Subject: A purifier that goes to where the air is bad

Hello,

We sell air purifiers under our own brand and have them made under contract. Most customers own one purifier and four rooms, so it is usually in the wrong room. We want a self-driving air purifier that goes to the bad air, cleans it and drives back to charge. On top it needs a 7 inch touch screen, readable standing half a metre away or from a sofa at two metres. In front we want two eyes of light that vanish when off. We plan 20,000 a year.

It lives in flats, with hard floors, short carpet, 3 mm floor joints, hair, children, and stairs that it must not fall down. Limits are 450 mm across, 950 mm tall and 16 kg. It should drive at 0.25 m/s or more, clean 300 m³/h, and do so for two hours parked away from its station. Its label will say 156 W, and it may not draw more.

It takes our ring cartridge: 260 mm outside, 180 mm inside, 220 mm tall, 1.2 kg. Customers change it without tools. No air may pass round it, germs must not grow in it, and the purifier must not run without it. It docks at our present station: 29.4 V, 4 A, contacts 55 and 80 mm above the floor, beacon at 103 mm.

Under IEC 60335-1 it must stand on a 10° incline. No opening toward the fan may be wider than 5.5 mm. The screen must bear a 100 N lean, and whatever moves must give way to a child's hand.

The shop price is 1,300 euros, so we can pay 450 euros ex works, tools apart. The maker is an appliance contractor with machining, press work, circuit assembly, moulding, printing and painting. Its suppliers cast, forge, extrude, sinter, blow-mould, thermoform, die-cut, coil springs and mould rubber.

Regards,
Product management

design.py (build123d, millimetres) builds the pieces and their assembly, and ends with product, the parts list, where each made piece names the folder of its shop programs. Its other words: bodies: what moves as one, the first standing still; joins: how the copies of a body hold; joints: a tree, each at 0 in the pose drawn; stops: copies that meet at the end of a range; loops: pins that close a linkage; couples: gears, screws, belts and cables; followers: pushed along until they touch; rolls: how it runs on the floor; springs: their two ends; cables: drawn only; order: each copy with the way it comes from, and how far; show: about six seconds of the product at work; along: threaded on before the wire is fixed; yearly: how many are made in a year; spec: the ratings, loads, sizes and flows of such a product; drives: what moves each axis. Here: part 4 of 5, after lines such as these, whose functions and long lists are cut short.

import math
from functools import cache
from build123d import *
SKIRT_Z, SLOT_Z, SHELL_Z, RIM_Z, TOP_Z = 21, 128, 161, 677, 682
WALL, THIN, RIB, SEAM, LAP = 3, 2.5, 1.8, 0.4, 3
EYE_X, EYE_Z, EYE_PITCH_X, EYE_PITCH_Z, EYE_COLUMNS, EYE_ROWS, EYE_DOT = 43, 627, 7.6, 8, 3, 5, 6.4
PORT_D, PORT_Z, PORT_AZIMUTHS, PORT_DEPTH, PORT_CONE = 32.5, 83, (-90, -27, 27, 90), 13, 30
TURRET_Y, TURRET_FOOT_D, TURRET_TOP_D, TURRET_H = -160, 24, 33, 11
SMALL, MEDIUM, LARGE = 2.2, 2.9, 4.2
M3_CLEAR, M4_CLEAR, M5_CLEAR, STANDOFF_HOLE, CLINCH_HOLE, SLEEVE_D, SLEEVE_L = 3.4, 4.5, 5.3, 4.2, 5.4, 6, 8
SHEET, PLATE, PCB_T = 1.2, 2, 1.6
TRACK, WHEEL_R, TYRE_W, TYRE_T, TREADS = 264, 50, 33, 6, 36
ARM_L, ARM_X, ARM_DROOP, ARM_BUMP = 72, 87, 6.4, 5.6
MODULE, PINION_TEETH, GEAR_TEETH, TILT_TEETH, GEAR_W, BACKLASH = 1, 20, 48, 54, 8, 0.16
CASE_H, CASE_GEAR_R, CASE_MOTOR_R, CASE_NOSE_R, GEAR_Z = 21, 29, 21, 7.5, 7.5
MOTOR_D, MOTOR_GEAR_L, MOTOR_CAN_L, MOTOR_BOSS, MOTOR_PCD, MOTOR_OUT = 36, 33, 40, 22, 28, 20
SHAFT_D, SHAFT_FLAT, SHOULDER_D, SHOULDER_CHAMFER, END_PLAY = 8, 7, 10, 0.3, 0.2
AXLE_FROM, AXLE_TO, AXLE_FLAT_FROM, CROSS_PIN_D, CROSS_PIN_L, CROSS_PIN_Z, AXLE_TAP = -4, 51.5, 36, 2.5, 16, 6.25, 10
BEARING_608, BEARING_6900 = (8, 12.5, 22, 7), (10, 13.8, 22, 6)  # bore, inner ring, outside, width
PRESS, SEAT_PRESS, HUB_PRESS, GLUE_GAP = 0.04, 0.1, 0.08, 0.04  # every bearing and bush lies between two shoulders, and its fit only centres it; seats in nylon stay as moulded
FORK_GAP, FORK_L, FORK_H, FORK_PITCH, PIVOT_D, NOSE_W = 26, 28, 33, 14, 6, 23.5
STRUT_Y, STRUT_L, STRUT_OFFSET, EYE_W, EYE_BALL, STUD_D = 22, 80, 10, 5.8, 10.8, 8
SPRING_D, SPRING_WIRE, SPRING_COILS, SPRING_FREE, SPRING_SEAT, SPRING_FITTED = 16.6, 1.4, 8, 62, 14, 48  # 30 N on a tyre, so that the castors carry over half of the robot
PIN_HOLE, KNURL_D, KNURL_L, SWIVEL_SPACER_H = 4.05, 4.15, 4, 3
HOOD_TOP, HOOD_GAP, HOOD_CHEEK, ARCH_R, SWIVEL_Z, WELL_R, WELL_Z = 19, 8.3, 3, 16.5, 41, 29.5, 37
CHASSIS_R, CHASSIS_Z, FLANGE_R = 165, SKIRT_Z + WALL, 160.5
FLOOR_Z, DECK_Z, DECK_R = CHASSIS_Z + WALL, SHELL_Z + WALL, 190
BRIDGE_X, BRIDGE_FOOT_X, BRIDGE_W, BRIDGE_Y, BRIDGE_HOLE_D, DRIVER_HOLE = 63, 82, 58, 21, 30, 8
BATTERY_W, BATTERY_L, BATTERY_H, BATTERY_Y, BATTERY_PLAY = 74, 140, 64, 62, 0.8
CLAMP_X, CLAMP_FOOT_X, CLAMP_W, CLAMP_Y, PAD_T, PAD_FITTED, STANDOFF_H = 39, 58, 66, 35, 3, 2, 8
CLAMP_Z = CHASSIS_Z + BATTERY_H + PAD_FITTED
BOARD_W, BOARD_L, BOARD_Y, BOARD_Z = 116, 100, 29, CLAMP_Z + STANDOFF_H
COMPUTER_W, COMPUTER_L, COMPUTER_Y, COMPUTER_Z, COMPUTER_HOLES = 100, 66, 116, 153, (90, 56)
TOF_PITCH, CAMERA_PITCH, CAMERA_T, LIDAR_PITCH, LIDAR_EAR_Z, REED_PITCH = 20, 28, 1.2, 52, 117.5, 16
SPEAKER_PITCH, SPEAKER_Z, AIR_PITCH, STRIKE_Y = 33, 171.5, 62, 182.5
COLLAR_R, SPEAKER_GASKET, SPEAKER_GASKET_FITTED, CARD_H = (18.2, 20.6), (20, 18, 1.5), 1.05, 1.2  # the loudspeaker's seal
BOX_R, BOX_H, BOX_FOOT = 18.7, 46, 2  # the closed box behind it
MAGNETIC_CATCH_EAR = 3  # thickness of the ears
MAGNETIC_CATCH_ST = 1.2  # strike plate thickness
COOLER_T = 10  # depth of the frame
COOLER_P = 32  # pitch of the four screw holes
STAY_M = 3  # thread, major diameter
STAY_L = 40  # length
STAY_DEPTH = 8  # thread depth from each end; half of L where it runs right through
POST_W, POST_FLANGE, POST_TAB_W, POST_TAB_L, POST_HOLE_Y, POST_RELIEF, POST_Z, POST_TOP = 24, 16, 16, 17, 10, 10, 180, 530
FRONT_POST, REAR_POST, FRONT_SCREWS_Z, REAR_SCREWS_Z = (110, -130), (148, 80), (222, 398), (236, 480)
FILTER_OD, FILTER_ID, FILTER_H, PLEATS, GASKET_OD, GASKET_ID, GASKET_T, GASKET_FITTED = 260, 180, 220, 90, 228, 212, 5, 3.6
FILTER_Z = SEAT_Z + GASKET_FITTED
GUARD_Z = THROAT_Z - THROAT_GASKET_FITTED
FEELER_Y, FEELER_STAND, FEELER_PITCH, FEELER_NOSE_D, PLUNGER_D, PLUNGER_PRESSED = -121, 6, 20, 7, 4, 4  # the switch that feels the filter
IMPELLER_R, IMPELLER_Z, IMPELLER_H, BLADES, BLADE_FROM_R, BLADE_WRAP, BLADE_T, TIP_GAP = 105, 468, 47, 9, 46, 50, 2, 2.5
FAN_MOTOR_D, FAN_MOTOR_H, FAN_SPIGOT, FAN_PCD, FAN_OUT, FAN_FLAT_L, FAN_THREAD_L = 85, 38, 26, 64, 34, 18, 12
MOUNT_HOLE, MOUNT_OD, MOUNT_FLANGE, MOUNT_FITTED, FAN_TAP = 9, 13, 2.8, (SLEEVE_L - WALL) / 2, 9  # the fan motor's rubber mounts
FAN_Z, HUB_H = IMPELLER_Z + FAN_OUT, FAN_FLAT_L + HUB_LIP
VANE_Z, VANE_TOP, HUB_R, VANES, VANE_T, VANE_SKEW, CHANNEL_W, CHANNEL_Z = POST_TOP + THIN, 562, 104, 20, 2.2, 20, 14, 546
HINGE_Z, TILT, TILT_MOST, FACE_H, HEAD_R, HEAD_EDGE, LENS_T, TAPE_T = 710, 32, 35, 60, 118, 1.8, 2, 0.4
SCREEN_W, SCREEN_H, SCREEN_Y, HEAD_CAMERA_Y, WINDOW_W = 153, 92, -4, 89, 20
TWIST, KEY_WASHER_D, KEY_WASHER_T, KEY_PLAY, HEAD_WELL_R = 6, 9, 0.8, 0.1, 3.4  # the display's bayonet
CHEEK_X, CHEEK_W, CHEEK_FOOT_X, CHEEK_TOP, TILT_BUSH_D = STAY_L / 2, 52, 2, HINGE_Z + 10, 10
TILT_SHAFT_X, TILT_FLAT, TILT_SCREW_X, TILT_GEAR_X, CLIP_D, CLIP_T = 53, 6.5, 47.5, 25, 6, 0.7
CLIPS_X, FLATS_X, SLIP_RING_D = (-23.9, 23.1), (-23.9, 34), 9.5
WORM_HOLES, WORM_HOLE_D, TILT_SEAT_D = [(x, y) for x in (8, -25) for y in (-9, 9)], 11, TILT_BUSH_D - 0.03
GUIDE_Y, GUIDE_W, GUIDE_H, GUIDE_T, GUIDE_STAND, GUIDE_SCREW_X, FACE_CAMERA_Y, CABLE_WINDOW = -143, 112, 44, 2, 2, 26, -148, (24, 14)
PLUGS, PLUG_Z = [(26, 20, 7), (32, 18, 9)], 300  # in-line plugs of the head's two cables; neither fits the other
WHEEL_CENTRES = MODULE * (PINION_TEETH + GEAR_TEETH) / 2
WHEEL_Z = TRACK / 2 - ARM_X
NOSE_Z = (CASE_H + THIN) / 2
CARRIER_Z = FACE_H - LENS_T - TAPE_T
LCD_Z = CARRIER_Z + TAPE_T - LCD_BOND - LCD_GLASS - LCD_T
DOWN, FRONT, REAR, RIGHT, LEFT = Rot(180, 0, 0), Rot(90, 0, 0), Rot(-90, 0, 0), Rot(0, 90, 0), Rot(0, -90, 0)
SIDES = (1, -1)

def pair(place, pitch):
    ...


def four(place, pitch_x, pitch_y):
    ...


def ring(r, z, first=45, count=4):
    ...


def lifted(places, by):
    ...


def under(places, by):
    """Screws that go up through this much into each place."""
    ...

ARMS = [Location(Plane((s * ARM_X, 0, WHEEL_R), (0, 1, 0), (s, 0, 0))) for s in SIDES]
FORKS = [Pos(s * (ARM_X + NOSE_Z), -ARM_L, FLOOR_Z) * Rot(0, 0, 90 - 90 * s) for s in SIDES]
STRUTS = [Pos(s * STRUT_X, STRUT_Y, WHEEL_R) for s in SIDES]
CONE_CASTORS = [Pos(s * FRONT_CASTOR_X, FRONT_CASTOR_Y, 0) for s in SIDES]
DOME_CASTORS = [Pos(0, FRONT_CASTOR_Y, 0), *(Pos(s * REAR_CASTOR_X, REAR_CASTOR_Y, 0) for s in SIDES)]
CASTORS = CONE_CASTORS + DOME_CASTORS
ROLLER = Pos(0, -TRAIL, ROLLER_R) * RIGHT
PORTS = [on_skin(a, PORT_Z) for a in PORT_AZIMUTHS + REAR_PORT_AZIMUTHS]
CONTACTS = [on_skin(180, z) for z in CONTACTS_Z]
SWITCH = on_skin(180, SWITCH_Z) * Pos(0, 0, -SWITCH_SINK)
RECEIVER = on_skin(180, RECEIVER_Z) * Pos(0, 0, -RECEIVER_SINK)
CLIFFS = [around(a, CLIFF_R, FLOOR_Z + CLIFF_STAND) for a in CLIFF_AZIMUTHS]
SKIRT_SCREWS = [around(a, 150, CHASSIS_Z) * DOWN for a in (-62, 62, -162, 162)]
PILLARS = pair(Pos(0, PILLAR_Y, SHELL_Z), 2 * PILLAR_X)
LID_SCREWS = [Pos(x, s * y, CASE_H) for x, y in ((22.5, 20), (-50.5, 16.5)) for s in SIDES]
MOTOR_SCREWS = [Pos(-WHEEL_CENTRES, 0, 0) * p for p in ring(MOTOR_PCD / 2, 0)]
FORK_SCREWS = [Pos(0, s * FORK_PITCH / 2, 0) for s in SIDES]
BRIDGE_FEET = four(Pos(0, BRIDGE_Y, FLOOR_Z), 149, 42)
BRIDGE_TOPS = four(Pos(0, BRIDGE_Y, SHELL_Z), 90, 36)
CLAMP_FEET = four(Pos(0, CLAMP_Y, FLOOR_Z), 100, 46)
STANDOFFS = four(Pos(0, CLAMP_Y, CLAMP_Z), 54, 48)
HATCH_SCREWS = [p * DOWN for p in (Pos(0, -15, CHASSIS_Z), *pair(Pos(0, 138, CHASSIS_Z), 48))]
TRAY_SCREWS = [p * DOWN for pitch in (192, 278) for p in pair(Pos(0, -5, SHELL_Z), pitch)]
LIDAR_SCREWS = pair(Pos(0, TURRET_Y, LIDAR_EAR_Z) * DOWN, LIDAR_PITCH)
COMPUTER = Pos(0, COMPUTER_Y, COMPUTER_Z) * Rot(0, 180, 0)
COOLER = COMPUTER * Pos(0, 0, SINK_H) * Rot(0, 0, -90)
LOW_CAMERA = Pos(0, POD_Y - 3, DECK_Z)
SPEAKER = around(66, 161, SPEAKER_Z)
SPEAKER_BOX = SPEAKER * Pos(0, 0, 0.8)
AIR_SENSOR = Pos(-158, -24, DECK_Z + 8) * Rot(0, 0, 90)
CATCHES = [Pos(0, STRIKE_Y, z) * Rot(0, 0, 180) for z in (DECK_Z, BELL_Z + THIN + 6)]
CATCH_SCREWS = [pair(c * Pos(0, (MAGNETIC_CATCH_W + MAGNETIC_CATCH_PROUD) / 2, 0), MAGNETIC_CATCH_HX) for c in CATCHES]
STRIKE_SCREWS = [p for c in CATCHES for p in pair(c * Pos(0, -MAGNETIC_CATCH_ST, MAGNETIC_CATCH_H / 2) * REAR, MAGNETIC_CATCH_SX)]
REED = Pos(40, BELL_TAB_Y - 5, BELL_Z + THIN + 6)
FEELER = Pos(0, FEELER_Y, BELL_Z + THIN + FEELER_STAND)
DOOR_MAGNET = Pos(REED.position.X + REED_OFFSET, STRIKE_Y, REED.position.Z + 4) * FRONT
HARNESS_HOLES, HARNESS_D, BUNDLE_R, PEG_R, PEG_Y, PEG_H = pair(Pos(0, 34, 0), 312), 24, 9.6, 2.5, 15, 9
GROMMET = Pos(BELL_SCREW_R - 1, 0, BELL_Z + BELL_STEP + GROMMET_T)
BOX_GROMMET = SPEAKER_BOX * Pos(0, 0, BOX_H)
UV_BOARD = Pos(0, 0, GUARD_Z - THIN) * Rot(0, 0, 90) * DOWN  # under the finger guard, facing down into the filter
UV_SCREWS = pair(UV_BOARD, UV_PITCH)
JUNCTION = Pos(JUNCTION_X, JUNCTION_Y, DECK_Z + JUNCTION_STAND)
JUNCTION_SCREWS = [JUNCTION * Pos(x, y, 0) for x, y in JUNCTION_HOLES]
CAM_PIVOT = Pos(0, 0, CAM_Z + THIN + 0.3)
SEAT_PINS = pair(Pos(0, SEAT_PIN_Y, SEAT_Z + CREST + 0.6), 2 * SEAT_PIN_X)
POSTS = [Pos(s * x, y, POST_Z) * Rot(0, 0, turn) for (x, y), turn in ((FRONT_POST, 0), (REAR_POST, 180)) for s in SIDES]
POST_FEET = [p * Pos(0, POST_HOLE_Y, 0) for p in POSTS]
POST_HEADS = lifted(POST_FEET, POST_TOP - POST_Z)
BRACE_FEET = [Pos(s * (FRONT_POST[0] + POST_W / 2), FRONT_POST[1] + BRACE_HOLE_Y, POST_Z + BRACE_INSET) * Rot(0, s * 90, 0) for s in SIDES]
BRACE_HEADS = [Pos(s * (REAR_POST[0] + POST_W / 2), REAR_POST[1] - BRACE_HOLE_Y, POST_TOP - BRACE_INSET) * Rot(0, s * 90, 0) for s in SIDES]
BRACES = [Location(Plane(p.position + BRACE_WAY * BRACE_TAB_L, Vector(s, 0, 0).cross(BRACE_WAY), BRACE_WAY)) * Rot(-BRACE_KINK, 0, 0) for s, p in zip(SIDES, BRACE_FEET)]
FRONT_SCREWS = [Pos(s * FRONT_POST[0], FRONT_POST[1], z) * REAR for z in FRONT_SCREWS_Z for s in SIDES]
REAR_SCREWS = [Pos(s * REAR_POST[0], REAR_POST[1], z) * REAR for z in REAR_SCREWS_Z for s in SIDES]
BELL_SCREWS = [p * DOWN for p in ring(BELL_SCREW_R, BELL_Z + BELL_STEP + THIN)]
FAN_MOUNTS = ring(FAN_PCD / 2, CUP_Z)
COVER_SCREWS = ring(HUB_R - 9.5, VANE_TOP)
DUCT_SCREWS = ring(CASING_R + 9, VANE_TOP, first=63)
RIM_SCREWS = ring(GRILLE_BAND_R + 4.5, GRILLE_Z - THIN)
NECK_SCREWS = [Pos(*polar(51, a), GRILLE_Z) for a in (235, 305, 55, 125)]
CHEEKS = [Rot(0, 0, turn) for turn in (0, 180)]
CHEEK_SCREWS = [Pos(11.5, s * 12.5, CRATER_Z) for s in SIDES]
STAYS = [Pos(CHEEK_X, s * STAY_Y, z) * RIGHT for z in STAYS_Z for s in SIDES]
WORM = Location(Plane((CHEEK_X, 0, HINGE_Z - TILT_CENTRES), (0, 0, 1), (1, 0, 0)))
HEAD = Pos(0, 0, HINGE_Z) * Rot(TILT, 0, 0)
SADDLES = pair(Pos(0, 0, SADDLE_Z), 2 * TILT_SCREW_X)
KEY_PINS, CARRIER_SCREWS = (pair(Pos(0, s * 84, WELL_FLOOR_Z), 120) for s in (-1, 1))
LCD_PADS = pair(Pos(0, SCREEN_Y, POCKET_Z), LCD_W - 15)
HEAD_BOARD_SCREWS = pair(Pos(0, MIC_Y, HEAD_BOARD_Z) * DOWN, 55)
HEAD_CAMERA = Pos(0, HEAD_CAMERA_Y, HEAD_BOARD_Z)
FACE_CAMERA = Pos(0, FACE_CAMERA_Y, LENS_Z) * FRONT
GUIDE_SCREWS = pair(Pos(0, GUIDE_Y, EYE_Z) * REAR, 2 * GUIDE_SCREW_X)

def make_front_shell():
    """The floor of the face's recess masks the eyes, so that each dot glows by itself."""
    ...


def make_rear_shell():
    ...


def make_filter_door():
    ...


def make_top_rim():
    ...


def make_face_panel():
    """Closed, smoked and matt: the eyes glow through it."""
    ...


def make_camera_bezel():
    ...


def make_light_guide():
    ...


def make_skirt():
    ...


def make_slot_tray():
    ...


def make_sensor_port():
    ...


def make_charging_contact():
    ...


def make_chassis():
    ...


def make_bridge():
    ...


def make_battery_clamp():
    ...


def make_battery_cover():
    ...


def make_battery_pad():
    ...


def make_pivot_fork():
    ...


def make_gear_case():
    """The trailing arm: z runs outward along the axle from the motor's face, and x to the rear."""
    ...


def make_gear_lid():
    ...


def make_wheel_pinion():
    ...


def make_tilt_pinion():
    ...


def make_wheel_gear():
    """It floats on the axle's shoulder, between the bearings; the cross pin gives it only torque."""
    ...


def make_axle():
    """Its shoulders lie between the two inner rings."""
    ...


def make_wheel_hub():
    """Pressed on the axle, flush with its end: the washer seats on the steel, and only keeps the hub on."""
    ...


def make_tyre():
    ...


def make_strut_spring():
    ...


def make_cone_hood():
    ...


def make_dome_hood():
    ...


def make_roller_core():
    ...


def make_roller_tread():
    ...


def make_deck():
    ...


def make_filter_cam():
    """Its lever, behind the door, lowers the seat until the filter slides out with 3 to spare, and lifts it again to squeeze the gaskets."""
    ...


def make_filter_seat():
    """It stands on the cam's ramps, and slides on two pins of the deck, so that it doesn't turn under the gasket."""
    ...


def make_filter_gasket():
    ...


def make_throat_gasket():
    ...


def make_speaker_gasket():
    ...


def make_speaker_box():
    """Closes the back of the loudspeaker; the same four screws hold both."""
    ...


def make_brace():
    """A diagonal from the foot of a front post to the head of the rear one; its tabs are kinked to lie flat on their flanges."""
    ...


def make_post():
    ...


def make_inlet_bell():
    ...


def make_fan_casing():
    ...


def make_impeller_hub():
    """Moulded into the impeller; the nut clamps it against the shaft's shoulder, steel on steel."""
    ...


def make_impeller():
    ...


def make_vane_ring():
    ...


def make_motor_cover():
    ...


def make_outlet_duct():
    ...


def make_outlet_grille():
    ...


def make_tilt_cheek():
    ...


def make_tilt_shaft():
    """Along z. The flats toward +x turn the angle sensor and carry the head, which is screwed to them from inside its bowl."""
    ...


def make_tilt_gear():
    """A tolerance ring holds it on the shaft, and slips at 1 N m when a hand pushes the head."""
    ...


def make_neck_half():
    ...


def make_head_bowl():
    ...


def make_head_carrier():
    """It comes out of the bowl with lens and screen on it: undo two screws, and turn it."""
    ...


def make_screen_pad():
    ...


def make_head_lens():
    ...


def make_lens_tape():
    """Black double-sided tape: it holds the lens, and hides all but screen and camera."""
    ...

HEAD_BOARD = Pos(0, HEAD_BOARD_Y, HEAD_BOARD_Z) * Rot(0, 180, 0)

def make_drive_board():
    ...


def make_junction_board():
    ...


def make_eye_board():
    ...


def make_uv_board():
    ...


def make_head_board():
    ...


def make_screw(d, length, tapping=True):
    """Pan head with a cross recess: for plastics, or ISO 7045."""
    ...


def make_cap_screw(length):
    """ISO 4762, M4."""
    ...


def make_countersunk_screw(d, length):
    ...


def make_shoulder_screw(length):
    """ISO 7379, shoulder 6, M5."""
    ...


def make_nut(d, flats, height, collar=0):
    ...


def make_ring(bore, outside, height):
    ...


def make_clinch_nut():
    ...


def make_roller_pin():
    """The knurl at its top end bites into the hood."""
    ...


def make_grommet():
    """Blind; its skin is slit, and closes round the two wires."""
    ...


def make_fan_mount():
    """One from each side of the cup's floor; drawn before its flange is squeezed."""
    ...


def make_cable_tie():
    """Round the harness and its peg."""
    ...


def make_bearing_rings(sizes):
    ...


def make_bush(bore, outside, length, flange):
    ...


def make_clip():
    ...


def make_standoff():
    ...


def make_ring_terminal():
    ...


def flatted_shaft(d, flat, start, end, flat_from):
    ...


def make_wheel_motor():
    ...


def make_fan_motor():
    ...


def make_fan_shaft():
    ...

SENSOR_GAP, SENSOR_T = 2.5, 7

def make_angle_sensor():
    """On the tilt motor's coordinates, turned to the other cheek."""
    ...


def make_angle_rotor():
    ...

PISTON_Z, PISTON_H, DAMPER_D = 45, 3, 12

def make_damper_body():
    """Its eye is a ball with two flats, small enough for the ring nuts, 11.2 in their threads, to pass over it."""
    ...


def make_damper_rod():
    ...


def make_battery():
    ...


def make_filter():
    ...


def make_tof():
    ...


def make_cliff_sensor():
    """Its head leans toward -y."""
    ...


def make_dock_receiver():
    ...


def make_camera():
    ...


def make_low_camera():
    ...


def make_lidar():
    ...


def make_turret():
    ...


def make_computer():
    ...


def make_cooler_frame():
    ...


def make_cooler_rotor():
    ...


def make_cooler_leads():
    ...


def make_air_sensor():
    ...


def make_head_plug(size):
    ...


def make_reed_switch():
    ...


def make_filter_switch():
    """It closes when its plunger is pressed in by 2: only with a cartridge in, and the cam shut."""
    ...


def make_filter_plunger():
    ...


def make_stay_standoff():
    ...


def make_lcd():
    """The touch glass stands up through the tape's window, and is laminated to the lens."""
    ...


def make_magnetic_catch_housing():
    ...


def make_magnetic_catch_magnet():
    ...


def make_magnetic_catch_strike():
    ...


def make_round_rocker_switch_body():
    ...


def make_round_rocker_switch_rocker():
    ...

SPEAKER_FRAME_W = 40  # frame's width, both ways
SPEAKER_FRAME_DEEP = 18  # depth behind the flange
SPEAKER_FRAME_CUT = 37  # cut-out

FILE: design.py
SPEAKER_FRAME_PITCH = 33  # between the screw holes, both ways
SPEAKER_FRAME_HOLE = 3.2  # screw hole
SPEAKER_FRAME_TRAY = 8  # basket depth
SPEAKER_FRAME_MAG = 30  # magnet diameter
SPEAKER_FRAME_MAG_T = 6  # magnet thickness
SPEAKER_FRAME_MAG_ID = 14  # magnet's hole
SPEAKER_FRAME_PLATE = 2  # thickness of each steel plate at the magnet


def make_speaker_frame_frame():
    a, b = SPEAKER_FRAME_CUT / 2 - 1.5, min(SPEAKER_FRAME_MAG / 2 + 3, SPEAKER_FRAME_CUT / 2 - 2)
    with BuildPart() as frame:
        with BuildSketch(Plane.XZ):  # 0.8 mm sheet, pressed to a bowl
            with BuildLine():
                Polyline((0, -SPEAKER_FRAME_TRAY), (b, -SPEAKER_FRAME_TRAY), (a + 0.9, 0), (a + 0.9, 0.8), (a, 0.8), (b - 0.9, -SPEAKER_FRAME_TRAY + 0.8), (0, -SPEAKER_FRAME_TRAY + 0.8), close=True)
            make_face()
        revolve(axis=Axis.Z)
        with PolarLocations((a + b) / 2, 4):
            with Locations((0, 0, -SPEAKER_FRAME_TRAY * 0.48)):
                Box(12, SPEAKER_FRAME_CUT * 0.42, SPEAKER_FRAME_TRAY * 0.5, mode=Mode.SUBTRACT)  # windows behind the cone
        with BuildSketch():
            with BuildSketch(mode=Mode.PRIVATE) as rounds:
                Circle(SPEAKER_FRAME_W / 2)
                with GridLocations(SPEAKER_FRAME_PITCH, SPEAKER_FRAME_PITCH, 2, 2):
                    Circle(SPEAKER_FRAME_HOLE)
            make_hull(rounds.sketch.edges())
            Circle(a, mode=Mode.SUBTRACT)
            with GridLocations(SPEAKER_FRAME_PITCH, SPEAKER_FRAME_PITCH, 2, 2):
                Circle(SPEAKER_FRAME_HOLE / 2, mode=Mode.SUBTRACT)
        extrude(amount=0.8)
        with Locations((0, 0, -SPEAKER_FRAME_TRAY), (0, 0, -SPEAKER_FRAME_TRAY - SPEAKER_FRAME_PLATE - SPEAKER_FRAME_MAG_T)):
            Cylinder(SPEAKER_FRAME_MAG / 2 - 1, SPEAKER_FRAME_PLATE, align=(Align.CENTER, Align.CENTER, Align.MAX))
        with Locations((0, 0, -SPEAKER_FRAME_TRAY)):
            Cylinder(SPEAKER_FRAME_MAG_ID / 2 - 2, SPEAKER_FRAME_DEEP - SPEAKER_FRAME_TRAY, align=(Align.CENTER, Align.CENTER, Align.MAX))  # the pole
    return frame.part


def make_speaker_frame_magnet():
    with BuildPart() as magnet:
        with Locations((0, 0, -SPEAKER_FRAME_TRAY - SPEAKER_FRAME_PLATE)):
            Cylinder(SPEAKER_FRAME_MAG / 2, SPEAKER_FRAME_MAG_T, align=(Align.CENTER, Align.CENTER, Align.MAX))
            Cylinder(SPEAKER_FRAME_MAG_ID / 2, SPEAKER_FRAME_MAG_T, align=(Align.CENTER, Align.CENTER, Align.MAX), mode=Mode.SUBTRACT)
        chamfer(magnet.edges().filter_by(GeomType.CIRCLE), 0.5)
    return magnet.part


def make_speaker_frame_cone():
    a, c, low, roll = SPEAKER_FRAME_CUT / 2 - 1.5, SPEAKER_FRAME_MAG_ID / 2 - 1.4, -SPEAKER_FRAME_TRAY + 2.5, 0.08 * SPEAKER_FRAME_W
    with BuildPart() as cone:
        with BuildSketch(Plane.XZ):  # edge, half-round roll, cone and dust cap: one curve drawn twice, 0.4 mm apart
            with BuildLine():
                for z in (0.8, 1.2):
                    Line((a + 1.5, z), (a - 0.5, z))
                    ThreePointArc((a - 0.5, z), (a - 0.5 - roll / 2, z + 0.35 * roll), (a - 0.5 - roll, z))
                    Line((a - 0.5 - roll, z), (c, low + z))
                    ThreePointArc((c, low + z), (c / 2, low + z + 0.26 * c), (0, low + z + 0.35 * c))
                Line((a + 1.5, 0.8), (a + 1.5, 1.2))
                Line((0, low + 0.35 * c + 0.8), (0, low + 0.35 * c + 1.2))
            make_face()
        revolve(axis=Axis.Z)
        with BuildSketch(Plane.XY.offset(0.8)):  # the card ring that holds the edge down
            Circle(SPEAKER_FRAME_W / 2 - 0.5)
            Circle(a + 0.5, mode=Mode.SUBTRACT)
            with GridLocations(SPEAKER_FRAME_PITCH, SPEAKER_FRAME_PITCH, 2, 2):
                Circle(SPEAKER_FRAME_HOLE, mode=Mode.SUBTRACT)
        extrude(amount=1.2)
    return cone.part


def make_speaker_frame_terminals():
    inner = SPEAKER_FRAME_MAG / 2 - 0.9
    long = min(SPEAKER_FRAME_CUT / 2 - 0.8, SPEAKER_FRAME_MAG / 2 + 8) - inner  # so that the tags pass the cut-out
    with BuildPart() as terminals:
        with Locations((0, -inner, -SPEAKER_FRAME_TRAY)):
            Box(10, 2.8, 1, align=(Align.CENTER, Align.MAX, Align.MAX))  # fibre board under the bowl's floor
        with Locations((-3, -inner, -SPEAKER_FRAME_TRAY - 1), (3, -inner, -SPEAKER_FRAME_TRAY - 1)):
            Box(2.4, long, 0.5, align=(Align.CENTER, Align.MAX, Align.MAX))
    return terminals.part


WORM_GEAR_MOTOR_BOX_L = 46  # gearbox length
WORM_GEAR_MOTOR_BOX_W = 32  # gearbox width
WORM_GEAR_MOTOR_BOX_H = 25  # gearbox height
WORM_GEAR_MOTOR_END = 14.5  # from the shaft to the gearbox's far end
WORM_GEAR_MOTOR_MOTOR = 24.4  # motor diameter
WORM_GEAR_MOTOR_MOTOR_L = 31  # motor length
WORM_GEAR_MOTOR_SHAFT = 6  # output shaft's diameter
WORM_GEAR_MOTOR_OUT = 14  # shaft beyond the mounting face
WORM_GEAR_MOTOR_FLAT = 5.5  # shaft across its flat
WORM_GEAR_MOTOR_FLAT_L = 11  # length of the flat
WORM_GEAR_MOTOR_BACK = 0  # shaft beyond the other side (0 = one shaft end)
WORM_GEAR_MOTOR_BOSS = 10  # diameter of the bush round the shaft
WORM_GEAR_MOTOR_BOSS_H = 0.8  # height of that bush
WORM_GEAR_MOTOR_HX = 33  # fixing holes, along the gearbox
WORM_GEAR_MOTOR_HY = 18  # fixing holes, across
WORM_GEAR_MOTOR_SCREW = 3  # fixing thread, metric coarse
WORM_GEAR_MOTOR_DEEP = 5  # depth of the thread


def make_worm_gear_motor_gearbox():
    mid = WORM_GEAR_MOTOR_END - WORM_GEAR_MOTOR_BOX_L / 2
    with BuildPart() as gearbox:
        with Locations((mid, 0, -WORM_GEAR_MOTOR_BOX_H / 2)):
            Box(WORM_GEAR_MOTOR_BOX_L, WORM_GEAR_MOTOR_BOX_W, WORM_GEAR_MOTOR_BOX_H)
        fillet(gearbox.edges().filter_by(Axis.Z), 3)
        with BuildSketch(Plane.XY.offset(-2)):
            with Locations((mid, 0)):
                RectangleRounded(WORM_GEAR_MOTOR_BOX_L, WORM_GEAR_MOTOR_BOX_W, 3)
                RectangleRounded(WORM_GEAR_MOTOR_BOX_L - 0.8, WORM_GEAR_MOTOR_BOX_W - 0.8, 2.6, mode=Mode.SUBTRACT)
        extrude(amount=-0.4, mode=Mode.SUBTRACT)  # the joint under the cover plate
        with Locations((0, 0, WORM_GEAR_MOTOR_BOSS_H / 2)):
            Cylinder(WORM_GEAR_MOTOR_BOSS / 2, WORM_GEAR_MOTOR_BOSS_H)
        with Locations((0, 0, -WORM_GEAR_MOTOR_BOX_H / 2)):
            Cylinder(WORM_GEAR_MOTOR_SHAFT / 2 + 0.05, 2 * WORM_GEAR_MOTOR_BOX_H, mode=Mode.SUBTRACT)
        with Locations(*[(mid + x * WORM_GEAR_MOTOR_HX / 2, y * WORM_GEAR_MOTOR_HY / 2, -WORM_GEAR_MOTOR_DEEP / 2) for x in (-1, 1) for y in (-1, 1)]):
            Cylinder(WORM_GEAR_MOTOR_SCREW / 2, WORM_GEAR_MOTOR_DEEP, mode=Mode.SUBTRACT)
    return gearbox.part


def make_worm_gear_motor_motor():
    back = WORM_GEAR_MOTOR_END - WORM_GEAR_MOTOR_BOX_L - WORM_GEAR_MOTOR_MOTOR_L
    with BuildPart() as motor:
        with Locations(Location((back + WORM_GEAR_MOTOR_MOTOR_L / 2, 0, -WORM_GEAR_MOTOR_BOX_H / 2), (0, 90, 0))):
            Cylinder(WORM_GEAR_MOTOR_MOTOR / 2, WORM_GEAR_MOTOR_MOTOR_L)
        fillet(motor.faces().sort_by(Axis.X)[0].edges(), 1.5)
        with Locations(Location((back - 1.2, 0, -WORM_GEAR_MOTOR_BOX_H / 2), (0, 90, 0))):
            Cylinder(WORM_GEAR_MOTOR_MOTOR * 0.2, 2.4)  # the rear bearing
    return motor.part


def make_worm_gear_motor_tags():
    back = WORM_GEAR_MOTOR_END - WORM_GEAR_MOTOR_BOX_L - WORM_GEAR_MOTOR_MOTOR_L
    with BuildPart() as tags:
        with Locations((back - 4, WORM_GEAR_MOTOR_MOTOR * 0.33, -WORM_GEAR_MOTOR_BOX_H / 2), (back - 4, -WORM_GEAR_MOTOR_MOTOR * 0.33, -WORM_GEAR_MOTOR_BOX_H / 2)):
            Box(8, 0.5, 2.8)
            Cylinder(0.6, 3, rotation=(90, 0, 0), mode=Mode.SUBTRACT)
    return tags.part


def make_worm_gear_motor_shaft():
    with BuildPart() as shaft:
        with Locations((0, 0, (WORM_GEAR_MOTOR_OUT - WORM_GEAR_MOTOR_BOX_H - WORM_GEAR_MOTOR_BACK) / 2)):
            Cylinder(WORM_GEAR_MOTOR_SHAFT / 2, WORM_GEAR_MOTOR_OUT + WORM_GEAR_MOTOR_BOX_H + WORM_GEAR_MOTOR_BACK)
        chamfer(shaft.edges().filter_by(GeomType.CIRCLE), 0.4)
        with Locations((WORM_GEAR_MOTOR_FLAT, 0, WORM_GEAR_MOTOR_OUT - WORM_GEAR_MOTOR_FLAT_L / 2)):
            Box(WORM_GEAR_MOTOR_SHAFT, WORM_GEAR_MOTOR_SHAFT, WORM_GEAR_MOTOR_FLAT_L, mode=Mode.SUBTRACT)
        if WORM_GEAR_MOTOR_BACK:
            with Locations((WORM_GEAR_MOTOR_FLAT, 0, WORM_GEAR_MOTOR_FLAT_L / 2 - WORM_GEAR_MOTOR_BOX_H - WORM_GEAR_MOTOR_BACK)):
                Box(WORM_GEAR_MOTOR_SHAFT, WORM_GEAR_MOTOR_SHAFT, WORM_GEAR_MOTOR_FLAT_L, mode=Mode.SUBTRACT)
    return shaft.part


TILT_SHAFT = HEAD * Location(Plane((0, 0, 0), (0, 0, 1), (1, 0, 0)))
FAN = Pos(0, 0, FAN_Z) * DOWN
ROTORS = [a * Pos(-WHEEL_CENTRES, 0, 0) for a in ARMS]
AXLE_BEARINGS = [a * Pos(0, 0, z) for a in ARMS for z in (WALL - BEARING_608[3], CASE_H)]
PORT_SENSORS = [p * Pos(0, 0, -PORT_DEPTH) * DOWN for p in PORTS]
STUD_ENDS = [a * Pos(STRUT_Y, 0, -STRUT_OFFSET - EYE_W / 2 - 0.2) * DOWN for a in ARMS]
STRUT_TOPS = [Pos(s * BRIDGE_X, STRUT_Y, WHEEL_R + STRUT_L) * Rot(0, s * 90, 0) for s in SIDES]
PIVOTS = [f * Pos(-FORK_GAP / 2 - PLATE, 0, WHEEL_R - FLOOR_Z) * RIGHT for f in FORKS]
CONTACT_BACKS = [c * Pos(0, 0, -WALL - 0.1) * DOWN for c in CONTACTS]
LUGS = lifted(CONTACT_BACKS, 2)
SPEAKER_BACK = SPEAKER * Pos(0, 0, 0.8) * DOWN
EYE_BOARD = Pos(0, GUIDE_Y + GUIDE_T + GUIDE_STAND + PCB_T, EYE_Z) * FRONT
TILT_GEAR = TILT_SHAFT * Pos(0, 0, TILT_GEAR_X) * Rot(0, 0, 180 - TILT)
HEAD_PLUGS = [Pos(-REAR_POST[0] - POST_W / 2, REAR_POST[1] - PLUGS[0][1] / 2, PLUG_Z) * LEFT, Pos(-REAR_POST[0], REAR_POST[1] - SHEET, PLUG_Z) * FRONT * Rot(0, 0, 90)]
TIES = [p * Pos(0, 0, z + 3.1) * Rot(0, 0, 90) for z in (DECK_Z, VANE_Z + THIN) for p in HARNESS_HOLES]
SWIVEL_TOP = SWIVEL_Z + BEARING_6900[3] + SWIVEL_SPACER_H
RING_Z, RING_H = SPRING_SEAT + SPRING_FITTED, 4


if __name__ == "__main__":
    inner_608, outer_608 = make_bearing_rings(BEARING_608)
    inner_6900, outer_6900 = make_bearing_rings(BEARING_6900)
    port, contact, fork, case, lid, gear, axle = make_sensor_port(), make_charging_contact(), make_pivot_fork(), make_gear_case(), make_gear_lid(), make_wheel_gear(), make_axle()
    wheel_pinion, hub, tyre, spring, cone_hood, dome_hood = make_wheel_pinion(), make_wheel_hub(), make_tyre(), make_strut_spring(), make_cone_hood(), make_dome_hood()
    core, tread, post, gasket, cheek, neck = make_roller_core(), make_roller_tread(), make_post(), make_filter_gasket(), make_tilt_cheek(), make_neck_half()
    wheel_motor, motor_shaft = make_wheel_motor(), flatted_shaft(SHAFT_D, SHAFT_FLAT, -7, MOTOR_OUT, 5)
    damper, rod, tof, camera, catch, clip = make_damper_body(), make_damper_rod(), make_tof(), make_camera(), make_magnetic_catch_housing(), make_clip()
    washer, lock_nut, clinch_nut, strike = make_ring(4.3, 12, 1), make_nut(5, 8, 4.7, 1.5), make_clinch_nut(), make_magnetic_catch_strike()
    small, medium, long_medium, large, long_large = make_screw(SMALL, 6.5), make_screw(MEDIUM, 9.5), make_screw(MEDIUM, 13), make_screw(LARGE, 9.5), make_screw(LARGE, 13)
    m3x6, m3x8, m4x6, m4x8, m4x10 = (make_screw(d, length, False) for d, length in ((3, 6), (3, 8), (4, 6), (4, 8), (4, 10)))
    brace, stay, screen_pad, grommet = make_brace(), make_stay_standoff(), make_screen_pad(), make_grommet()
    cliff_sensor, sleeve, small_washer = make_cliff_sensor(), make_ring(4.3, SLEEVE_D, SLEEVE_L), make_ring(4.3, 9, 0.8)
    here = Location()
    assembly = Compound(children=[
        here * make_chassis(),  # Chassis-1
        *[p * cone_hood for p in CONE_CASTORS],  # Cone hood
        *[p * dome_hood for p in DOME_CASTORS],  # Dome hood
        *[p * ROLLER * core for p in CASTORS],  # Roller core
        *[p * ROLLER * tread for p in CASTORS],  # Roller tread
        *[p * ROLLER * make_roller_pin() for p in CASTORS],  # Roller pin
        *[p * inner_6900 for p in lifted(CASTORS, SWIVEL_Z)],  # Swivel inner ring
        *[p * outer_6900 for p in lifted(CASTORS, SWIVEL_Z)],  # Swivel outer ring
        *[p * make_ring(10.2, 13, SWIVEL_SPACER_H) for p in lifted(CASTORS, SWIVEL_TOP - SWIVEL_SPACER_H)],  # Swivel spacer
        *[p * make_ring(5.3, 20, 1.2) for p in lifted(CASTORS, SWIVEL_TOP)],  # Swivel washer
        *[p * long_large for p in lifted(CASTORS, SWIVEL_TOP + 1.2)],  # Swivel screw
        *[p * cliff_sensor for p in CLIFFS],  # Cliff sensor
        *[p * small for c in lifted(CLIFFS, PCB_T) for p in pair(c, TOF_PITCH)],  # Cliff sensor screw
        Pos(0, BATTERY_Y, CHASSIS_Z) * make_battery(),  # Battery-1
        here * make_battery_cover(),  # Battery cover-1
        *[p * long_large for p in lifted(HATCH_SCREWS, PLATE)],  # Battery cover screw
        Pos(0, CLAMP_Y, CLAMP_Z - PAD_T) * make_battery_pad(),  # Battery pad-1
        here * make_battery_clamp(),  # Battery clamp-1
        *[p * clinch_nut for p in lifted(CLAMP_FEET, SHEET)],  # Clamp nut
        *[p * m4x8 for p in under(CLAMP_FEET, WALL)],  # Clamp screw

        *[p * make_standoff() for p in STANDOFFS],  # Standoff
        Pos(0, BOARD_Y, BOARD_Z) * make_drive_board(),  # Drive board-1
        *[p * m3x6 for p in lifted(STANDOFFS, STANDOFF_H + PCB_T)],  # Drive board screw
        here * make_bridge(),  # Bridge-1
        *[p * clinch_nut for p in lifted(BRIDGE_FEET, PLATE) + under(BRIDGE_TOPS, PLATE)],  # Bridge nut
        *[p * m4x8 for p in under(BRIDGE_FEET, WALL)],  # Bridge screw
        *[p * case for p in ARMS],  # Gear case
        *[p * lid for p in ARMS],  # Gear lid
        *[a * p * medium for a in ARMS for p in lifted(LID_SCREWS, THIN)],  # Lid screw
        *[p * wheel_motor for p in ROTORS],  # Wheel motor
        *[p * motor_shaft for p in ROTORS],  # Wheel motor shaft
        *[a * p * m3x8 for a in ARMS for p in lifted(MOTOR_SCREWS, WALL)],  # Wheel motor screw
        *[p * wheel_pinion for p in lifted(ROTORS, GEAR_Z)],  # Wheel pinion
        *[p * gear for p in ARMS],  # Wheel gear
        *[p * axle for p in ARMS],  # Axle
        *[p * Pos(0, CROSS_PIN_L / 2, CROSS_PIN_Z) * FRONT * make_ring(0, CROSS_PIN_D, CROSS_PIN_L) for p in ARMS],  # Cross pin
        *[p * inner_608 for p in AXLE_BEARINGS],  # Axle inner ring
        *[p * outer_608 for p in AXLE_BEARINGS],  # Axle outer ring
        *[p * hub for p in lifted(ARMS, WHEEL_Z)],  # Wheel hub
        *[p * tyre for p in lifted(ARMS, WHEEL_Z)],  # Tyre
        *[p * washer for p in lifted(ARMS, AXLE_TO)],  # Wheel washer
        *[p * m4x8 for p in lifted(ARMS, AXLE_TO + 1)],  # Wheel screw
        *[a * Pos(-ARM_L, 0, NOSE_Z) * end * Pos(0, 0, NOSE_W / 2) * make_bush(PIVOT_D, 8, 8, 12) for a in ARMS for end in (here, DOWN)],  # Pivot bush
        *[p * fork for p in FORKS],  # Pivot fork
        *[f * p * clinch_nut for f in FORKS for p in lifted(FORK_SCREWS, PLATE)],  # Fork nut
        *[f * p * m4x8 for f in FORKS for p in under(FORK_SCREWS, WALL)],  # Fork screw
        *[p * make_shoulder_screw(30) for p in PIVOTS],  # Pivot screw
        *[p * make_ring(5.3, 15, 2) for p in under(PIVOTS, 0)],  # Pivot washer
        *[p * lock_nut for p in under(PIVOTS, 2)],  # Pivot nut
        *[p * damper for p in STRUTS],  # Damper body
        *[p * rod for p in STRUTS],  # Damper rod
        *[p * spring for p in lifted(STRUTS, SPRING_SEAT)],  # Strut spring
        *[p * make_ring(DAMPER_D, 18, RING_H) for p in lifted(STRUTS, RING_Z)],  # Preload ring
        *[p * make_ring(DAMPER_D, 18, RING_H) for p in lifted(STRUTS, RING_Z + RING_H)],  # Lock ring
        *[p * washer for p in STUD_ENDS],  # Stud washer
        *[p * large for p in lifted(STUD_ENDS, 1)],  # Stud screw
        *[p * make_ring(5.3, 10, 1) for p in STRUT_TOPS],  # Strut washer
        *[p * make_ring(6.4, 12, 10) for p in lifted(STRUT_TOPS, 1)],  # Strut spacer
        *[p * make_shoulder_screw(16) for p in lifted(STRUT_TOPS, 1)],  # Strut screw
        *[p * lock_nut for p in under(STRUT_TOPS, PLATE)],  # Strut nut
        here * make_skirt(),  # Skirt-1
        *[p * long_large for p in lifted(SKIRT_SCREWS, WALL)],  # Skirt screw
        *[p * port for p in PORTS],  # Sensor port
        *[p * tof for p in PORT_SENSORS],  # Range sensor
        *[p * small for c in lifted(PORT_SENSORS, PCB_T) for p in pair(c, TOF_PITCH)],  # Range sensor screw
        *[p * contact for p in CONTACTS],  # Charging contact
        *[p * make_nut(4, 7, 2) for p in CONTACT_BACKS],  # Contact nut
        *[p * make_ring_terminal() for p in LUGS],  # Ring terminal
        *[p * make_nut(4, 7, 3.2, 1.8) for p in lifted(LUGS, 1.6)],  # Terminal nut
        SWITCH * make_round_rocker_switch_body(),  # Main switch-1
        SWITCH * make_round_rocker_switch_rocker(),  # Rocker-1
        RECEIVER * make_dock_receiver(),  # Dock receiver-1
        here * make_slot_tray(),  # Slot tray-1
        *[p * medium for p in lifted(TRAY_SCREWS, THIN)],  # Tray screw
        Pos(0, TURRET_Y, LIDAR_EAR_Z) * make_lidar(),  # Lidar-1
        Pos(0, TURRET_Y, SLOT_Z) * make_turret(),  # Lidar turret-1
        *[p * medium for p in lifted(LIDAR_SCREWS, 2)],  # Lidar screw
        here * make_deck(),  # Deck-1
        *[p * long_large for p in lifted(PILLARS, WALL)],  # Pillar screw
        COMPUTER * make_computer(),  # Computer-1
        *[p * medium for p in lifted(four(COMPUTER, *COMPUTER_HOLES), PCB_T)],  # Computer screw
        COOLER * make_cooler_frame(),  # Cooler frame-1
        COOLER * make_cooler_rotor(),  # Cooler rotor-1
        COOLER * make_cooler_leads(),  # Cooler leads-1
        *[p * make_screw(3, 16, False) for p in lifted(four(COOLER, COOLER_P, COOLER_P), COOLER_T)],  # Cooler screw
        LOW_CAMERA * make_low_camera(),  # Lower camera-1
        *[p * small for p in lifted(pair(LOW_CAMERA, CAMERA_PITCH), CAMERA_T)],  # Lower camera screw
        SPEAKER_BACK * make_speaker_frame_frame(),  # Loudspeaker-1
        SPEAKER_BACK * make_speaker_frame_magnet(),  # Loudspeaker magnet-1
        SPEAKER_BACK * make_speaker_frame_cone(),  # Loudspeaker cone-1
        SPEAKER_BACK * make_speaker_frame_terminals(),  # Loudspeaker tags-1
        SPEAKER * Pos(0, 0, -CARD_H - SPEAKER_GASKET_FITTED) * make_speaker_gasket(),  # Speaker gasket-1
        SPEAKER_BOX * make_speaker_box(),  # Speaker box-1
        *[p * medium for p in lifted(four(SPEAKER_BOX, SPEAKER_PITCH, SPEAKER_PITCH), BOX_FOOT)],  # Loudspeaker screw
        AIR_SENSOR * make_air_sensor(),  # Air sensor-1
        *[p * medium for p in lifted(pair(AIR_SENSOR, AIR_PITCH), 2)],  # Air sensor screw
        *[p * catch for p in CATCHES],  # Door catch
        *[p * make_magnetic_catch_magnet() for p in CATCHES],  # Catch magnet
        *[p * medium for places in CATCH_SCREWS for p in lifted(places, MAGNETIC_CATCH_EAR)],  # Catch screw
        *[p * make_cable_tie() for p in TIES],  # Cable tie
        *[p * m4x8 for p in lifted(BRIDGE_TOPS, WALL)],  # Deck screw
        JUNCTION * make_junction_board(),  # Junction board-1
        *[p * medium for p in lifted(JUNCTION_SCREWS, PCB_T)],  # Junction board screw
        here * make_filter_cam(),  # Filter cam-1
        CAM_PIVOT * washer,  # Cam washer-1
        CAM_PIVOT * Pos(0, 0, 1) * long_large,  # Cam screw-1
        here * make_filter_seat(),  # Filter seat-1
        *[p * washer for p in SEAT_PINS],  # Seat washer
        *[p * long_large for p in lifted(SEAT_PINS, 1)],  # Seat screw
        *[Pos(0, 0, z) * gasket for z in (FILTER_Z - GASKET_T, FILTER_Z + FILTER_H)],  # Filter gasket
        Pos(0, 0, FILTER_Z) * make_filter(),  # Filter-1
        *[p * post for p in POSTS],  # Post
        *[p * clinch_nut for p in lifted(POST_FEET, SHEET)],  # Post foot nut
        *[p * clinch_nut for p in under(POST_HEADS, SHEET)],  # Post head nut
        *[p * clinch_nut for p in under(REAR_SCREWS, SHEET)],  # Rear shell nut
        *[p * m4x8 for p in under(POST_FEET, WALL)],  # Post foot screw
        *[p * m4x10 for p in lifted(POST_HEADS, 2 * THIN)],  # Post head screw
        *[p * brace for p in BRACES],  # Brace
        *[p * clinch_nut for p in under(BRACE_FEET + BRACE_HEADS, SHEET)],  # Brace nut
        *[p * m4x6 for p in lifted(BRACE_FEET + BRACE_HEADS, SHEET)],  # Brace screw
        here * make_inlet_bell(),  # Inlet bell-1
        UV_BOARD * make_uv_board(),  # UV board-1
        *[p * small for p in lifted(UV_SCREWS, PCB_T)],  # UV board screw
        *[p * grommet for p in (GROMMET, BOX_GROMMET)],  # Grommet
        Pos(0, 0, GUARD_Z) * make_throat_gasket(),  # Throat gasket-1
        *[p * medium for p in lifted(BELL_SCREWS, THIN)],  # Bell screw
        REED * make_reed_switch(),  # Door switch-1
        *[p * small for p in lifted(pair(REED, REED_PITCH), PCB_T)],  # Door switch screw
        FEELER * make_filter_switch(),  # Filter switch-1
        FEELER * make_filter_plunger(),  # Filter plunger-1
        *[p * small for p in lifted(pair(FEELER, FEELER_PITCH), PCB_T)],  # Filter switch screw
        here * make_fan_casing(),  # Fan casing-1
        here * make_vane_ring(),  # Vane ring-1
        FAN * make_fan_motor(),  # Fan motor-1
        FAN * make_fan_shaft(),  # Fan shaft-1
        *[p * make_fan_mount() for p in FAN_MOUNTS + under(FAN_MOUNTS, WALL)],  # Fan mount
        *[p * sleeve for p in under(FAN_MOUNTS, -MOUNT_FITTED)],  # Mount sleeve
        *[p * washer for p in under(FAN_MOUNTS, WALL + MOUNT_FITTED)],  # Mount washer
        *[p * make_screw(4, 16, False) for p in under(FAN_MOUNTS, WALL + MOUNT_FITTED + 1)],  # Fan motor screw
        Pos(0, 0, IMPELLER_Z) * make_impeller_hub(),  # Impeller hub-1
        Pos(0, 0, IMPELLER_Z) * make_impeller(),  # Impeller-1
        FAN * Pos(0, 0, FAN_OUT) * make_ring(6.4, 12, 1.6),  # Impeller washer-1
        FAN * Pos(0, 0, FAN_OUT + 1.6) * make_nut(6, 10, 5.2, 1.8),  # Impeller nut-1
        here * make_motor_cover(),  # Motor cover-1
        *[p * medium for p in lifted(COVER_SCREWS, THIN)],  # Cover screw
        here * make_outlet_duct(),  # Outlet duct-1
        *[p * medium for p in lifted(DUCT_SCREWS, THIN)],  # Duct screw
        *[p * cheek for p in CHEEKS],  # Tilt cheek
        *[c * p * clinch_nut for c in CHEEKS for p in lifted(CHEEK_SCREWS, PLATE)],  # Cheek nut
        *[c * p * m4x8 for c in CHEEKS for p in under(CHEEK_SCREWS, THIN)],  # Cheek screw
        *[p * DOWN * stay for p in STAYS],  # Cheek stay
        *[c * p * m3x8 for c in CHEEKS for p in lifted(STAYS, PLATE)],  # Stay screw
        HEAD_PLUGS[0] * make_head_plug(PLUGS[0]),  # Head plug-1
        HEAD_PLUGS[1] * make_head_plug(PLUGS[1]),  # Screen plug-1
        *[c * Pos(CHEEK_X + PLATE, 0, HINGE_Z) * RIGHT * make_bush(SHAFT_D, TILT_BUSH_D, 5.5, 15) for c in CHEEKS],  # Tilt bush
        WORM * make_worm_gear_motor_gearbox(),  # Tilt gearbox-1
        WORM * make_worm_gear_motor_motor(),  # Tilt motor-1
        WORM * make_worm_gear_motor_tags(),  # Tilt motor tags-1
        WORM * make_worm_gear_motor_shaft(),  # Tilt motor shaft-1
        *[WORM * Pos(x, y, PLATE) * m3x6 for x, y in WORM_HOLES],  # Tilt motor screw
        WORM * Pos(0, 0, TILT_GEAR_X - CHEEK_X) * make_tilt_pinion(),  # Tilt pinion-1
        CHEEKS[1] * WORM * make_angle_sensor(),  # Angle sensor-1
        TILT_SHAFT * Pos(0, 0, -CHEEK_X - PLATE - SENSOR_GAP - SENSOR_T) * make_angle_rotor(),  # Angle sensor rotor-1
        *[CHEEKS[1] * WORM * Pos(x, y, 0) * DOWN * m3x6 for x, y in WORM_HOLES[:2]],  # Angle sensor screw
        TILT_SHAFT * make_tilt_shaft(),  # Tilt shaft-1
        TILT_GEAR * make_tilt_gear(),  # Tilt gear-1
        TILT_GEAR * make_ring(SHAFT_D - PRESS, SLIP_RING_D + PRESS, GEAR_W),  # Tolerance ring-1
        *[TILT_SHAFT * Pos(0, 0, z + 0.05) * clip for z in CLIPS_X],  # Shaft clip
        here * make_front_shell(),  # Front shell-1
        *[p * long_large for p in lifted(FRONT_SCREWS, SHEET)],  # Front shell screw
        here * make_face_panel(),  # Face panel-1
        here * make_camera_bezel(),  # Camera bezel-1
        *[p * DOWN * camera for p in (FACE_CAMERA, HEAD * HEAD_CAMERA)],  # Camera
        *[p * small for c in under([FACE_CAMERA, HEAD * HEAD_CAMERA], CAMERA_T) for p in pair(c, CAMERA_PITCH)],  # Camera screw
        here * make_light_guide(),  # Light guide-1
        EYE_BOARD * make_eye_board(),  # Eye board-1
        *[p * long_medium for p in lifted(GUIDE_SCREWS, GUIDE_T + GUIDE_STAND + PCB_T)],  # Eye board screw
        here * make_rear_shell(),  # Rear shell-1
        *[p * m4x6 for p in lifted(REAR_SCREWS, THIN)],  # Rear shell screw
        here * make_filter_door(),  # Filter door-1
        *[p * strike for p in CATCHES],  # Strike plate
        *[p * make_countersunk_screw(3, 8) for p in lifted(STRIKE_SCREWS, MAGNETIC_CATCH_ST + 0.3)],  # Strike screw
        DOOR_MAGNET * Pos(0, 0, -3) * make_ring(0, 6, 3),  # Door magnet-1
        here * make_top_rim(),  # Top rim-1
        here * make_outlet_grille(),  # Outlet grille-1
        *[p * long_medium for p in lifted(RIM_SCREWS, 2 * THIN)],  # Rim screw
        *[p * neck for p in CHEEKS],  # Neck half
        *[p * long_medium for p in lifted(NECK_SCREWS, THIN + WALL - 0.4)],  # Neck screw
        HEAD * make_head_bowl(),  # Head bowl-1
        *[HEAD * p * sleeve for p in SADDLES],  # Saddle sleeve
        *[HEAD * p * small_washer for p in lifted(SADDLES, SLEEVE_L)],  # Saddle washer
        *[HEAD * p * make_cap_screw(16) for p in lifted(SADDLES, SLEEVE_L + 0.8)],  # Saddle screw
        HEAD * make_head_carrier(),  # Head carrier-1
        *[HEAD * p * medium for p in under(CARRIER_SCREWS, THIN)],  # Carrier screw
        *[HEAD * p * make_ring(3.2, KEY_WASHER_D, KEY_WASHER_T) for p in lifted(KEY_PINS, THIN + KEY_PLAY)],  # Keyhole washer
        *[HEAD * p * medium for p in lifted(KEY_PINS, THIN + KEY_PLAY + KEY_WASHER_T)],  # Keyhole screw
        HEAD * HEAD_BOARD * make_head_board(),  # Head board-1
        *[HEAD * p * small for p in lifted(HEAD_BOARD_SCREWS, PCB_T)],  # Head board screw
        *[HEAD * p * screen_pad for p in LCD_PADS],  # Screen pad
        HEAD * Pos(0, SCREEN_Y, LCD_Z) * make_lcd(),  # Screen-1
        HEAD * Pos(0, 0, CARRIER_Z) * make_lens_tape(),  # Lens tape-1
        HEAD * Pos(0, 0, CARRIER_Z + TAPE_T) * make_head_lens(),  # Head lens-1
    ])


GREY, BLACK = "#403f42 paint", "#121213 plastic"
GALVANISED = "galvanised steel DX51D"
MADE = {
    ("ABS", GREY): ["Front shell", "Rear shell", "Filter door", "Top rim", "Skirt"],
    ("PC", "#4c4b4f smoked clear"): ["Face panel"],
    ("PC-ABS", GREY): ["Head bowl"],
    ("PC", BLACK): ["Camera bezel"],
    ("PC-ABS", BLACK): ["Head carrier"],
    ("ABS", "#2a2a2c plastic"): ["Outlet grille", "Neck half"],
    ("ABS", BLACK): ["Slot tray", "Sensor port", "Filter seat", "Inlet bell", "Fan casing", "Vane ring", "Motor cover", "Outlet duct", "Speaker box"],
    ("PA6-GF30", BLACK): ["Chassis", "Deck", "Gear case", "Gear lid", "Wheel hub", "Cone hood", "Dome hood"],
    ("PA6", BLACK): ["Roller core"],
    ("PP-GF30", "grey plastic"): ["Impeller"],
    ("acetal (POM)", "white plastic"): ["Wheel gear", "Filter cam"],
    ("acrylic", "white plastic"): ["Light guide"],
    ("acrylic", "#242426 smoked clear"): ["Head lens"],
    ("PET", BLACK): ["Lens tape"],
    ("rubber NR", "black rubber"): ["Tyre", "Roller tread"],
    ("foam", "black foam"): ["Filter gasket", "Throat gasket", "Battery pad", "Speaker gasket", "Screen pad"],
    (GALVANISED, "zinc steel"): ["Bridge", "Battery clamp", "Battery cover", "Pivot fork", "Post", "Brace", "Tilt cheek"],
    ("sintered steel", "steel"): ["Wheel pinion", "Tilt pinion", "Tilt gear", "Impeller hub"],
    ("stainless steel 303", "stainless steel"): ["Axle", "Tilt shaft"],
    ("spring steel", "steel"): ["Strut spring"],
    ("brass C260", "nickel"): ["Charging contact"],
    ("FR4", "green"): ["Drive board", "Junction board", "Eye board", "UV board", "Head board"],
}
# Machine screws without a lock nut carry a dry locking patch, which their names leave out
STANDARD = {
    "TAPPING 2.2x6.5": ["Cliff sensor screw", "Range sensor screw", "Lower camera screw", "UV board screw", "Door switch screw", "Filter switch screw", "Camera screw", "Head board screw"],
    "TAPPING 2.9x9.5": ["Lid screw", "Tray screw", "Lidar screw", "Computer screw", "Loudspeaker screw", "Air sensor screw", "Catch screw", "Bell screw", "Cover screw", "Duct screw", "Carrier screw", "Keyhole screw", "Junction board screw"],
    "TAPPING 2.9x13": ["Eye board screw", "Rim screw", "Neck screw"],
    "TAPPING 4.2x9.5": ["Stud screw"],
    "TAPPING 4.2x13": ["Swivel screw", "Battery cover screw", "Skirt screw", "Pillar screw", "Front shell screw", "Cam screw", "Seat screw"],
    "WOOD 3x8": ["Strike screw"],
    "ISO7045 M3x6": ["Drive board screw", "Tilt motor screw", "Angle sensor screw"],
    "ISO7045 M3x8": ["Wheel motor screw", "Stay screw"],
    "ISO7045 M3x16": ["Cooler screw"],
    "ISO7045 M4x6": ["Rear shell screw", "Brace screw"],
    "ISO7045 M4x8": ["Clamp screw", "Bridge screw", "Wheel screw", "Fork screw", "Post foot screw", "Deck screw", "Cheek screw"],
    "ISO7045 M4x10": ["Post head screw"],
    "ISO7045 M4x16": ["Fan motor screw"],
    "ISO4762 M4x16": ["Saddle screw"],
    "ISO7089 M4": ["Saddle washer"],
    "CLINCH M4": ["Clamp nut", "Bridge nut", "Fork nut", "Post foot nut", "Post head nut", "Rear shell nut", "Brace nut", "Cheek nut"],
    "ISO10511 M4": ["Terminal nut"],
    "ISO7040 M5": ["Pivot nut", "Strut nut"],
    "ISO7040 M6": ["Impeller nut"],
    "ISO4035 M4": ["Contact nut"],
    "ISO7089 M6": ["Impeller washer"],
    "ISO2338 2.5x16": ["Cross pin"],
    "DIN6799 6": ["Shaft clip"],
    "STANDOFF M3x8": ["Standoff"],
    "MAGNET 6x3": ["Door magnet"],
    "BEARING 608": ["Axle inner ring", "Axle outer ring"],
    "BEARING 6900": ["Swivel inner ring", "Swivel outer ring"],
}
WHEEL_MOTOR = "brushless planetary gear motor 36 mm, 24 V 20 W, 27:1, 140 rpm, 0.9 N m, with driver and Hall encoder"
FAN_MOTOR = "fan motor 24 V 60 W, 2000 rpm, 0.22 N m, brushless with driver, 85 x 38, shaft 10 mm, stepped to 8 with a flat, M6 end"
TILT_MOTOR = "worm gear motor 12 V 10 rpm, 1 N m, 46 x 32, shaft 6 mm"
DAMPER = "miniature oil damper, 80 between eyes, stroke 20, threaded body, ball-shaped top eye 10.8"
LIDAR = "2D lidar 5 V 1 W with scan motor and angle encoder, 8 m"
ANGLE_SENSOR = "hollow-shaft angle sensor 3.3 V, for an 8 mm D shaft"
MAIN_SWITCH = "round rocker switch, hole 20, on-off, 10 A 250 V"
LOUDSPEAKER = "full-range loudspeaker 40 x 40 x 18, 4 ohm, 3 W"
CATCH = "light magnetic catch 32 x 13, strike plate 30 x 12, 1 kg"
COOLING_FAN = "axial fan 40 x 40 x 10, 12 V, 11 m3/h"
FILTER_SWITCH = "flanged plunger switch, normally open, gold contacts, 30 V 0.1 A, travel 5"
RING_NUT = "knurled ring nut M12 x 0.75, 18 x 4"
WASHER = "large or penny washer ISO7093 M4, 12 x 1, zinc steel"


def thread(d, pitch, start, end, male=False):
    return {"male": male, "d": d, "pitch": pitch, "from": list(start), "to": list(end)}


def tapped(places, d, pitch, depth):
    return [thread(d, pitch, p.position, (p * Pos(0, 0, -depth)).position) for p in places]


def unit(name, material, finish, grams, threads=None):
    return {"bought": name, "material": material, "finish": finish, "grams": grams} | ({"threads": threads} if threads else {})


SHOULDER_THREAD = [thread(5, 0.8, (0, 0, -2.4), (0, 0, -9.5), male=True)]
pieces = {name: {"folder": name.lower().replace(" ", "_"), "material": material, "finish": finish} for (material, finish), names in MADE.items() for name in names}
pieces |= {name: {"bought": size} for size, names in STANDARD.items() for name in names}
pieces |= {name: unit(WASHER, "mild steel", "zinc steel", 0.77) for name in ("Wheel washer", "Stud washer", "Cam washer", "Seat washer", "Mount washer")}
pieces |= {name: unit("spacer sleeve 4.3 x 6 x 8, steel", "mild steel", "zinc steel", 0.86) for name in ("Mount sleeve", "Saddle sleeve")}
pieces |= {name: unit(RING_NUT, "aluminium", "blue anodised aluminium", 1.5, [thread(DAMPER_D, 0.75, (0, 0, 0), (0, 0, RING_H))]) for name in ("Preload ring", "Lock ring")}
pieces |= {
    "Pivot screw": unit("shoulder screw 6 x 30, M5, ISO 7379, 12.9", "alloy steel 12.9", "blackened steel", 10.4, SHOULDER_THREAD),
    "Strut screw": unit("shoulder screw 6 x 16, M5, ISO 7379, 12.9", "alloy steel 12.9", "blackened steel", 7.3, SHOULDER_THREAD),
    "Pivot washer": unit("thick washer DIN 7349 M5, 15 x 2, hardened", "steel, 300 HV", "zinc steel", 2.4),
    "Strut washer": unit("washer ISO 7089 M5, 10 x 1, hardened", "steel, 300 HV", "zinc steel", 0.44),
    "Swivel washer": unit("large or penny washer M5, 20 x 1.2, zinc steel", "mild steel", "zinc steel", 2.75),
    "Swivel spacer": unit("spacer ring 10.2 x 13 x 3, steel", "mild steel", "zinc steel", 1.2),
    "Roller pin": unit("pin 4 x 24, knurled at one end", "stainless steel", "stainless steel", 2.4),
    "Tolerance ring": unit("tolerance ring 8 x 9.5 x 8, slips at 1 N m", "stainless spring steel", "stainless steel", 0.4),
    "Grommet": unit("rubber grommet, blind and slit, for an 8 mm hole, 8 x 5, 1.5 mm panel", "rubber", "black rubber", 0.52) | {"flexible": True},
    "Fan mount": unit("flanged rubber isolating bush 6 x 9, flange 13 x 2.8", "rubber", "black rubber", 0.4) | {"flexible": True},
    "Cable tie": unit("cable tie 3.6 x 140, nylon, 180 N", "pa66", "natural white nylon", 0.71) | {"flexible": True},
    "Head plug": unit("wire-to-wire plug and socket, 15-way, shielded, latching, 26 x 20 x 7", "pa66", "white plastic", 4),
    "Screen plug": unit("wire-to-wire plug and socket, 20-way in two rows, shielded, latching, 32 x 18 x 9", "pa66", "black plastic", 5),
    "Keyhole washer": unit("large or penny washer ISO7093 M3, 9 x 0.8, zinc steel", "mild steel", "zinc steel", 0.35),

    "Cheek stay": unit("hexagon standoff M3 x 40, female-female, 5.5 across flats, brass", "brass", "brass", 8.16, tapped([DOWN, Pos(0, 0, STAY_L)], STAY_M, 0.5, STAY_DEPTH)),
    "Cooler frame": unit(COOLING_FAN, "pbt, glass-filled", "black plastic", 9.9),
    "Cooler rotor": unit(COOLING_FAN, "pbt, glass-filled, on a steel ring magnet", "dark grey plastic", 6.8),
    "Cooler leads": unit(COOLING_FAN, "copper wire in pvc", "black plastic", 0.17),
    "Filter switch": unit(FILTER_SWITCH, "PA6", "black plastic", 3),
    "Filter plunger": unit(FILTER_SWITCH, "acetal", "white plastic", 0.3),
    "Strut spacer": unit("round spacer M6 x 10, bore 6.4, outside 12, nylon", "pa6", "natural white nylon", 0.9),
    "Pivot bush": unit("flanged plain bush 6 x 8 x 8, flange 12, plastic", "filled pa6 with solid lubricant", "dark grey plastic", 0.35),
    "Tilt bush": unit("flanged plain bush 8 x 10 x 5.5, flange 15, plastic", "filled pa6 with solid lubricant", "dark grey plastic", 0.37),
    "Ring terminal": unit("bare ring terminal 2.5 mm2, M4", "copper, tinned", "tin", 1.2),
    "Wheel motor": unit(WHEEL_MOTOR, "steel and zinc", "steel", 330, tapped(ring(MOTOR_PCD / 2, 0), 3, 0.5, 7)),
    "Wheel motor shaft": unit(WHEEL_MOTOR, "steel C45", "steel", 11),
    "Fan motor": unit(FAN_MOTOR, "aluminium and copper", "aluminium", 580, tapped(ring(FAN_PCD / 2, 0), 4, 0.7, FAN_TAP)),
    "Fan shaft": unit(FAN_MOTOR, "steel", "steel", 36, [thread(6, 1, (0, 0, FAN_OUT), (0, 0, FAN_OUT + FAN_THREAD_L), male=True)]),
    "Tilt motor": unit(TILT_MOTOR, "nickel steel", "nickel", 52),
    "Tilt motor tags": unit(TILT_MOTOR, "brass", "brass", 0.22),
    "Tilt gearbox": unit(TILT_MOTOR, "zinc alloy", "zinc alloy", 95, tapped([Pos(x, y, 0) for x, y in WORM_HOLES], 3, 0.5, 5)),
    "Tilt motor shaft": unit(TILT_MOTOR, "steel", "steel", 8.6),
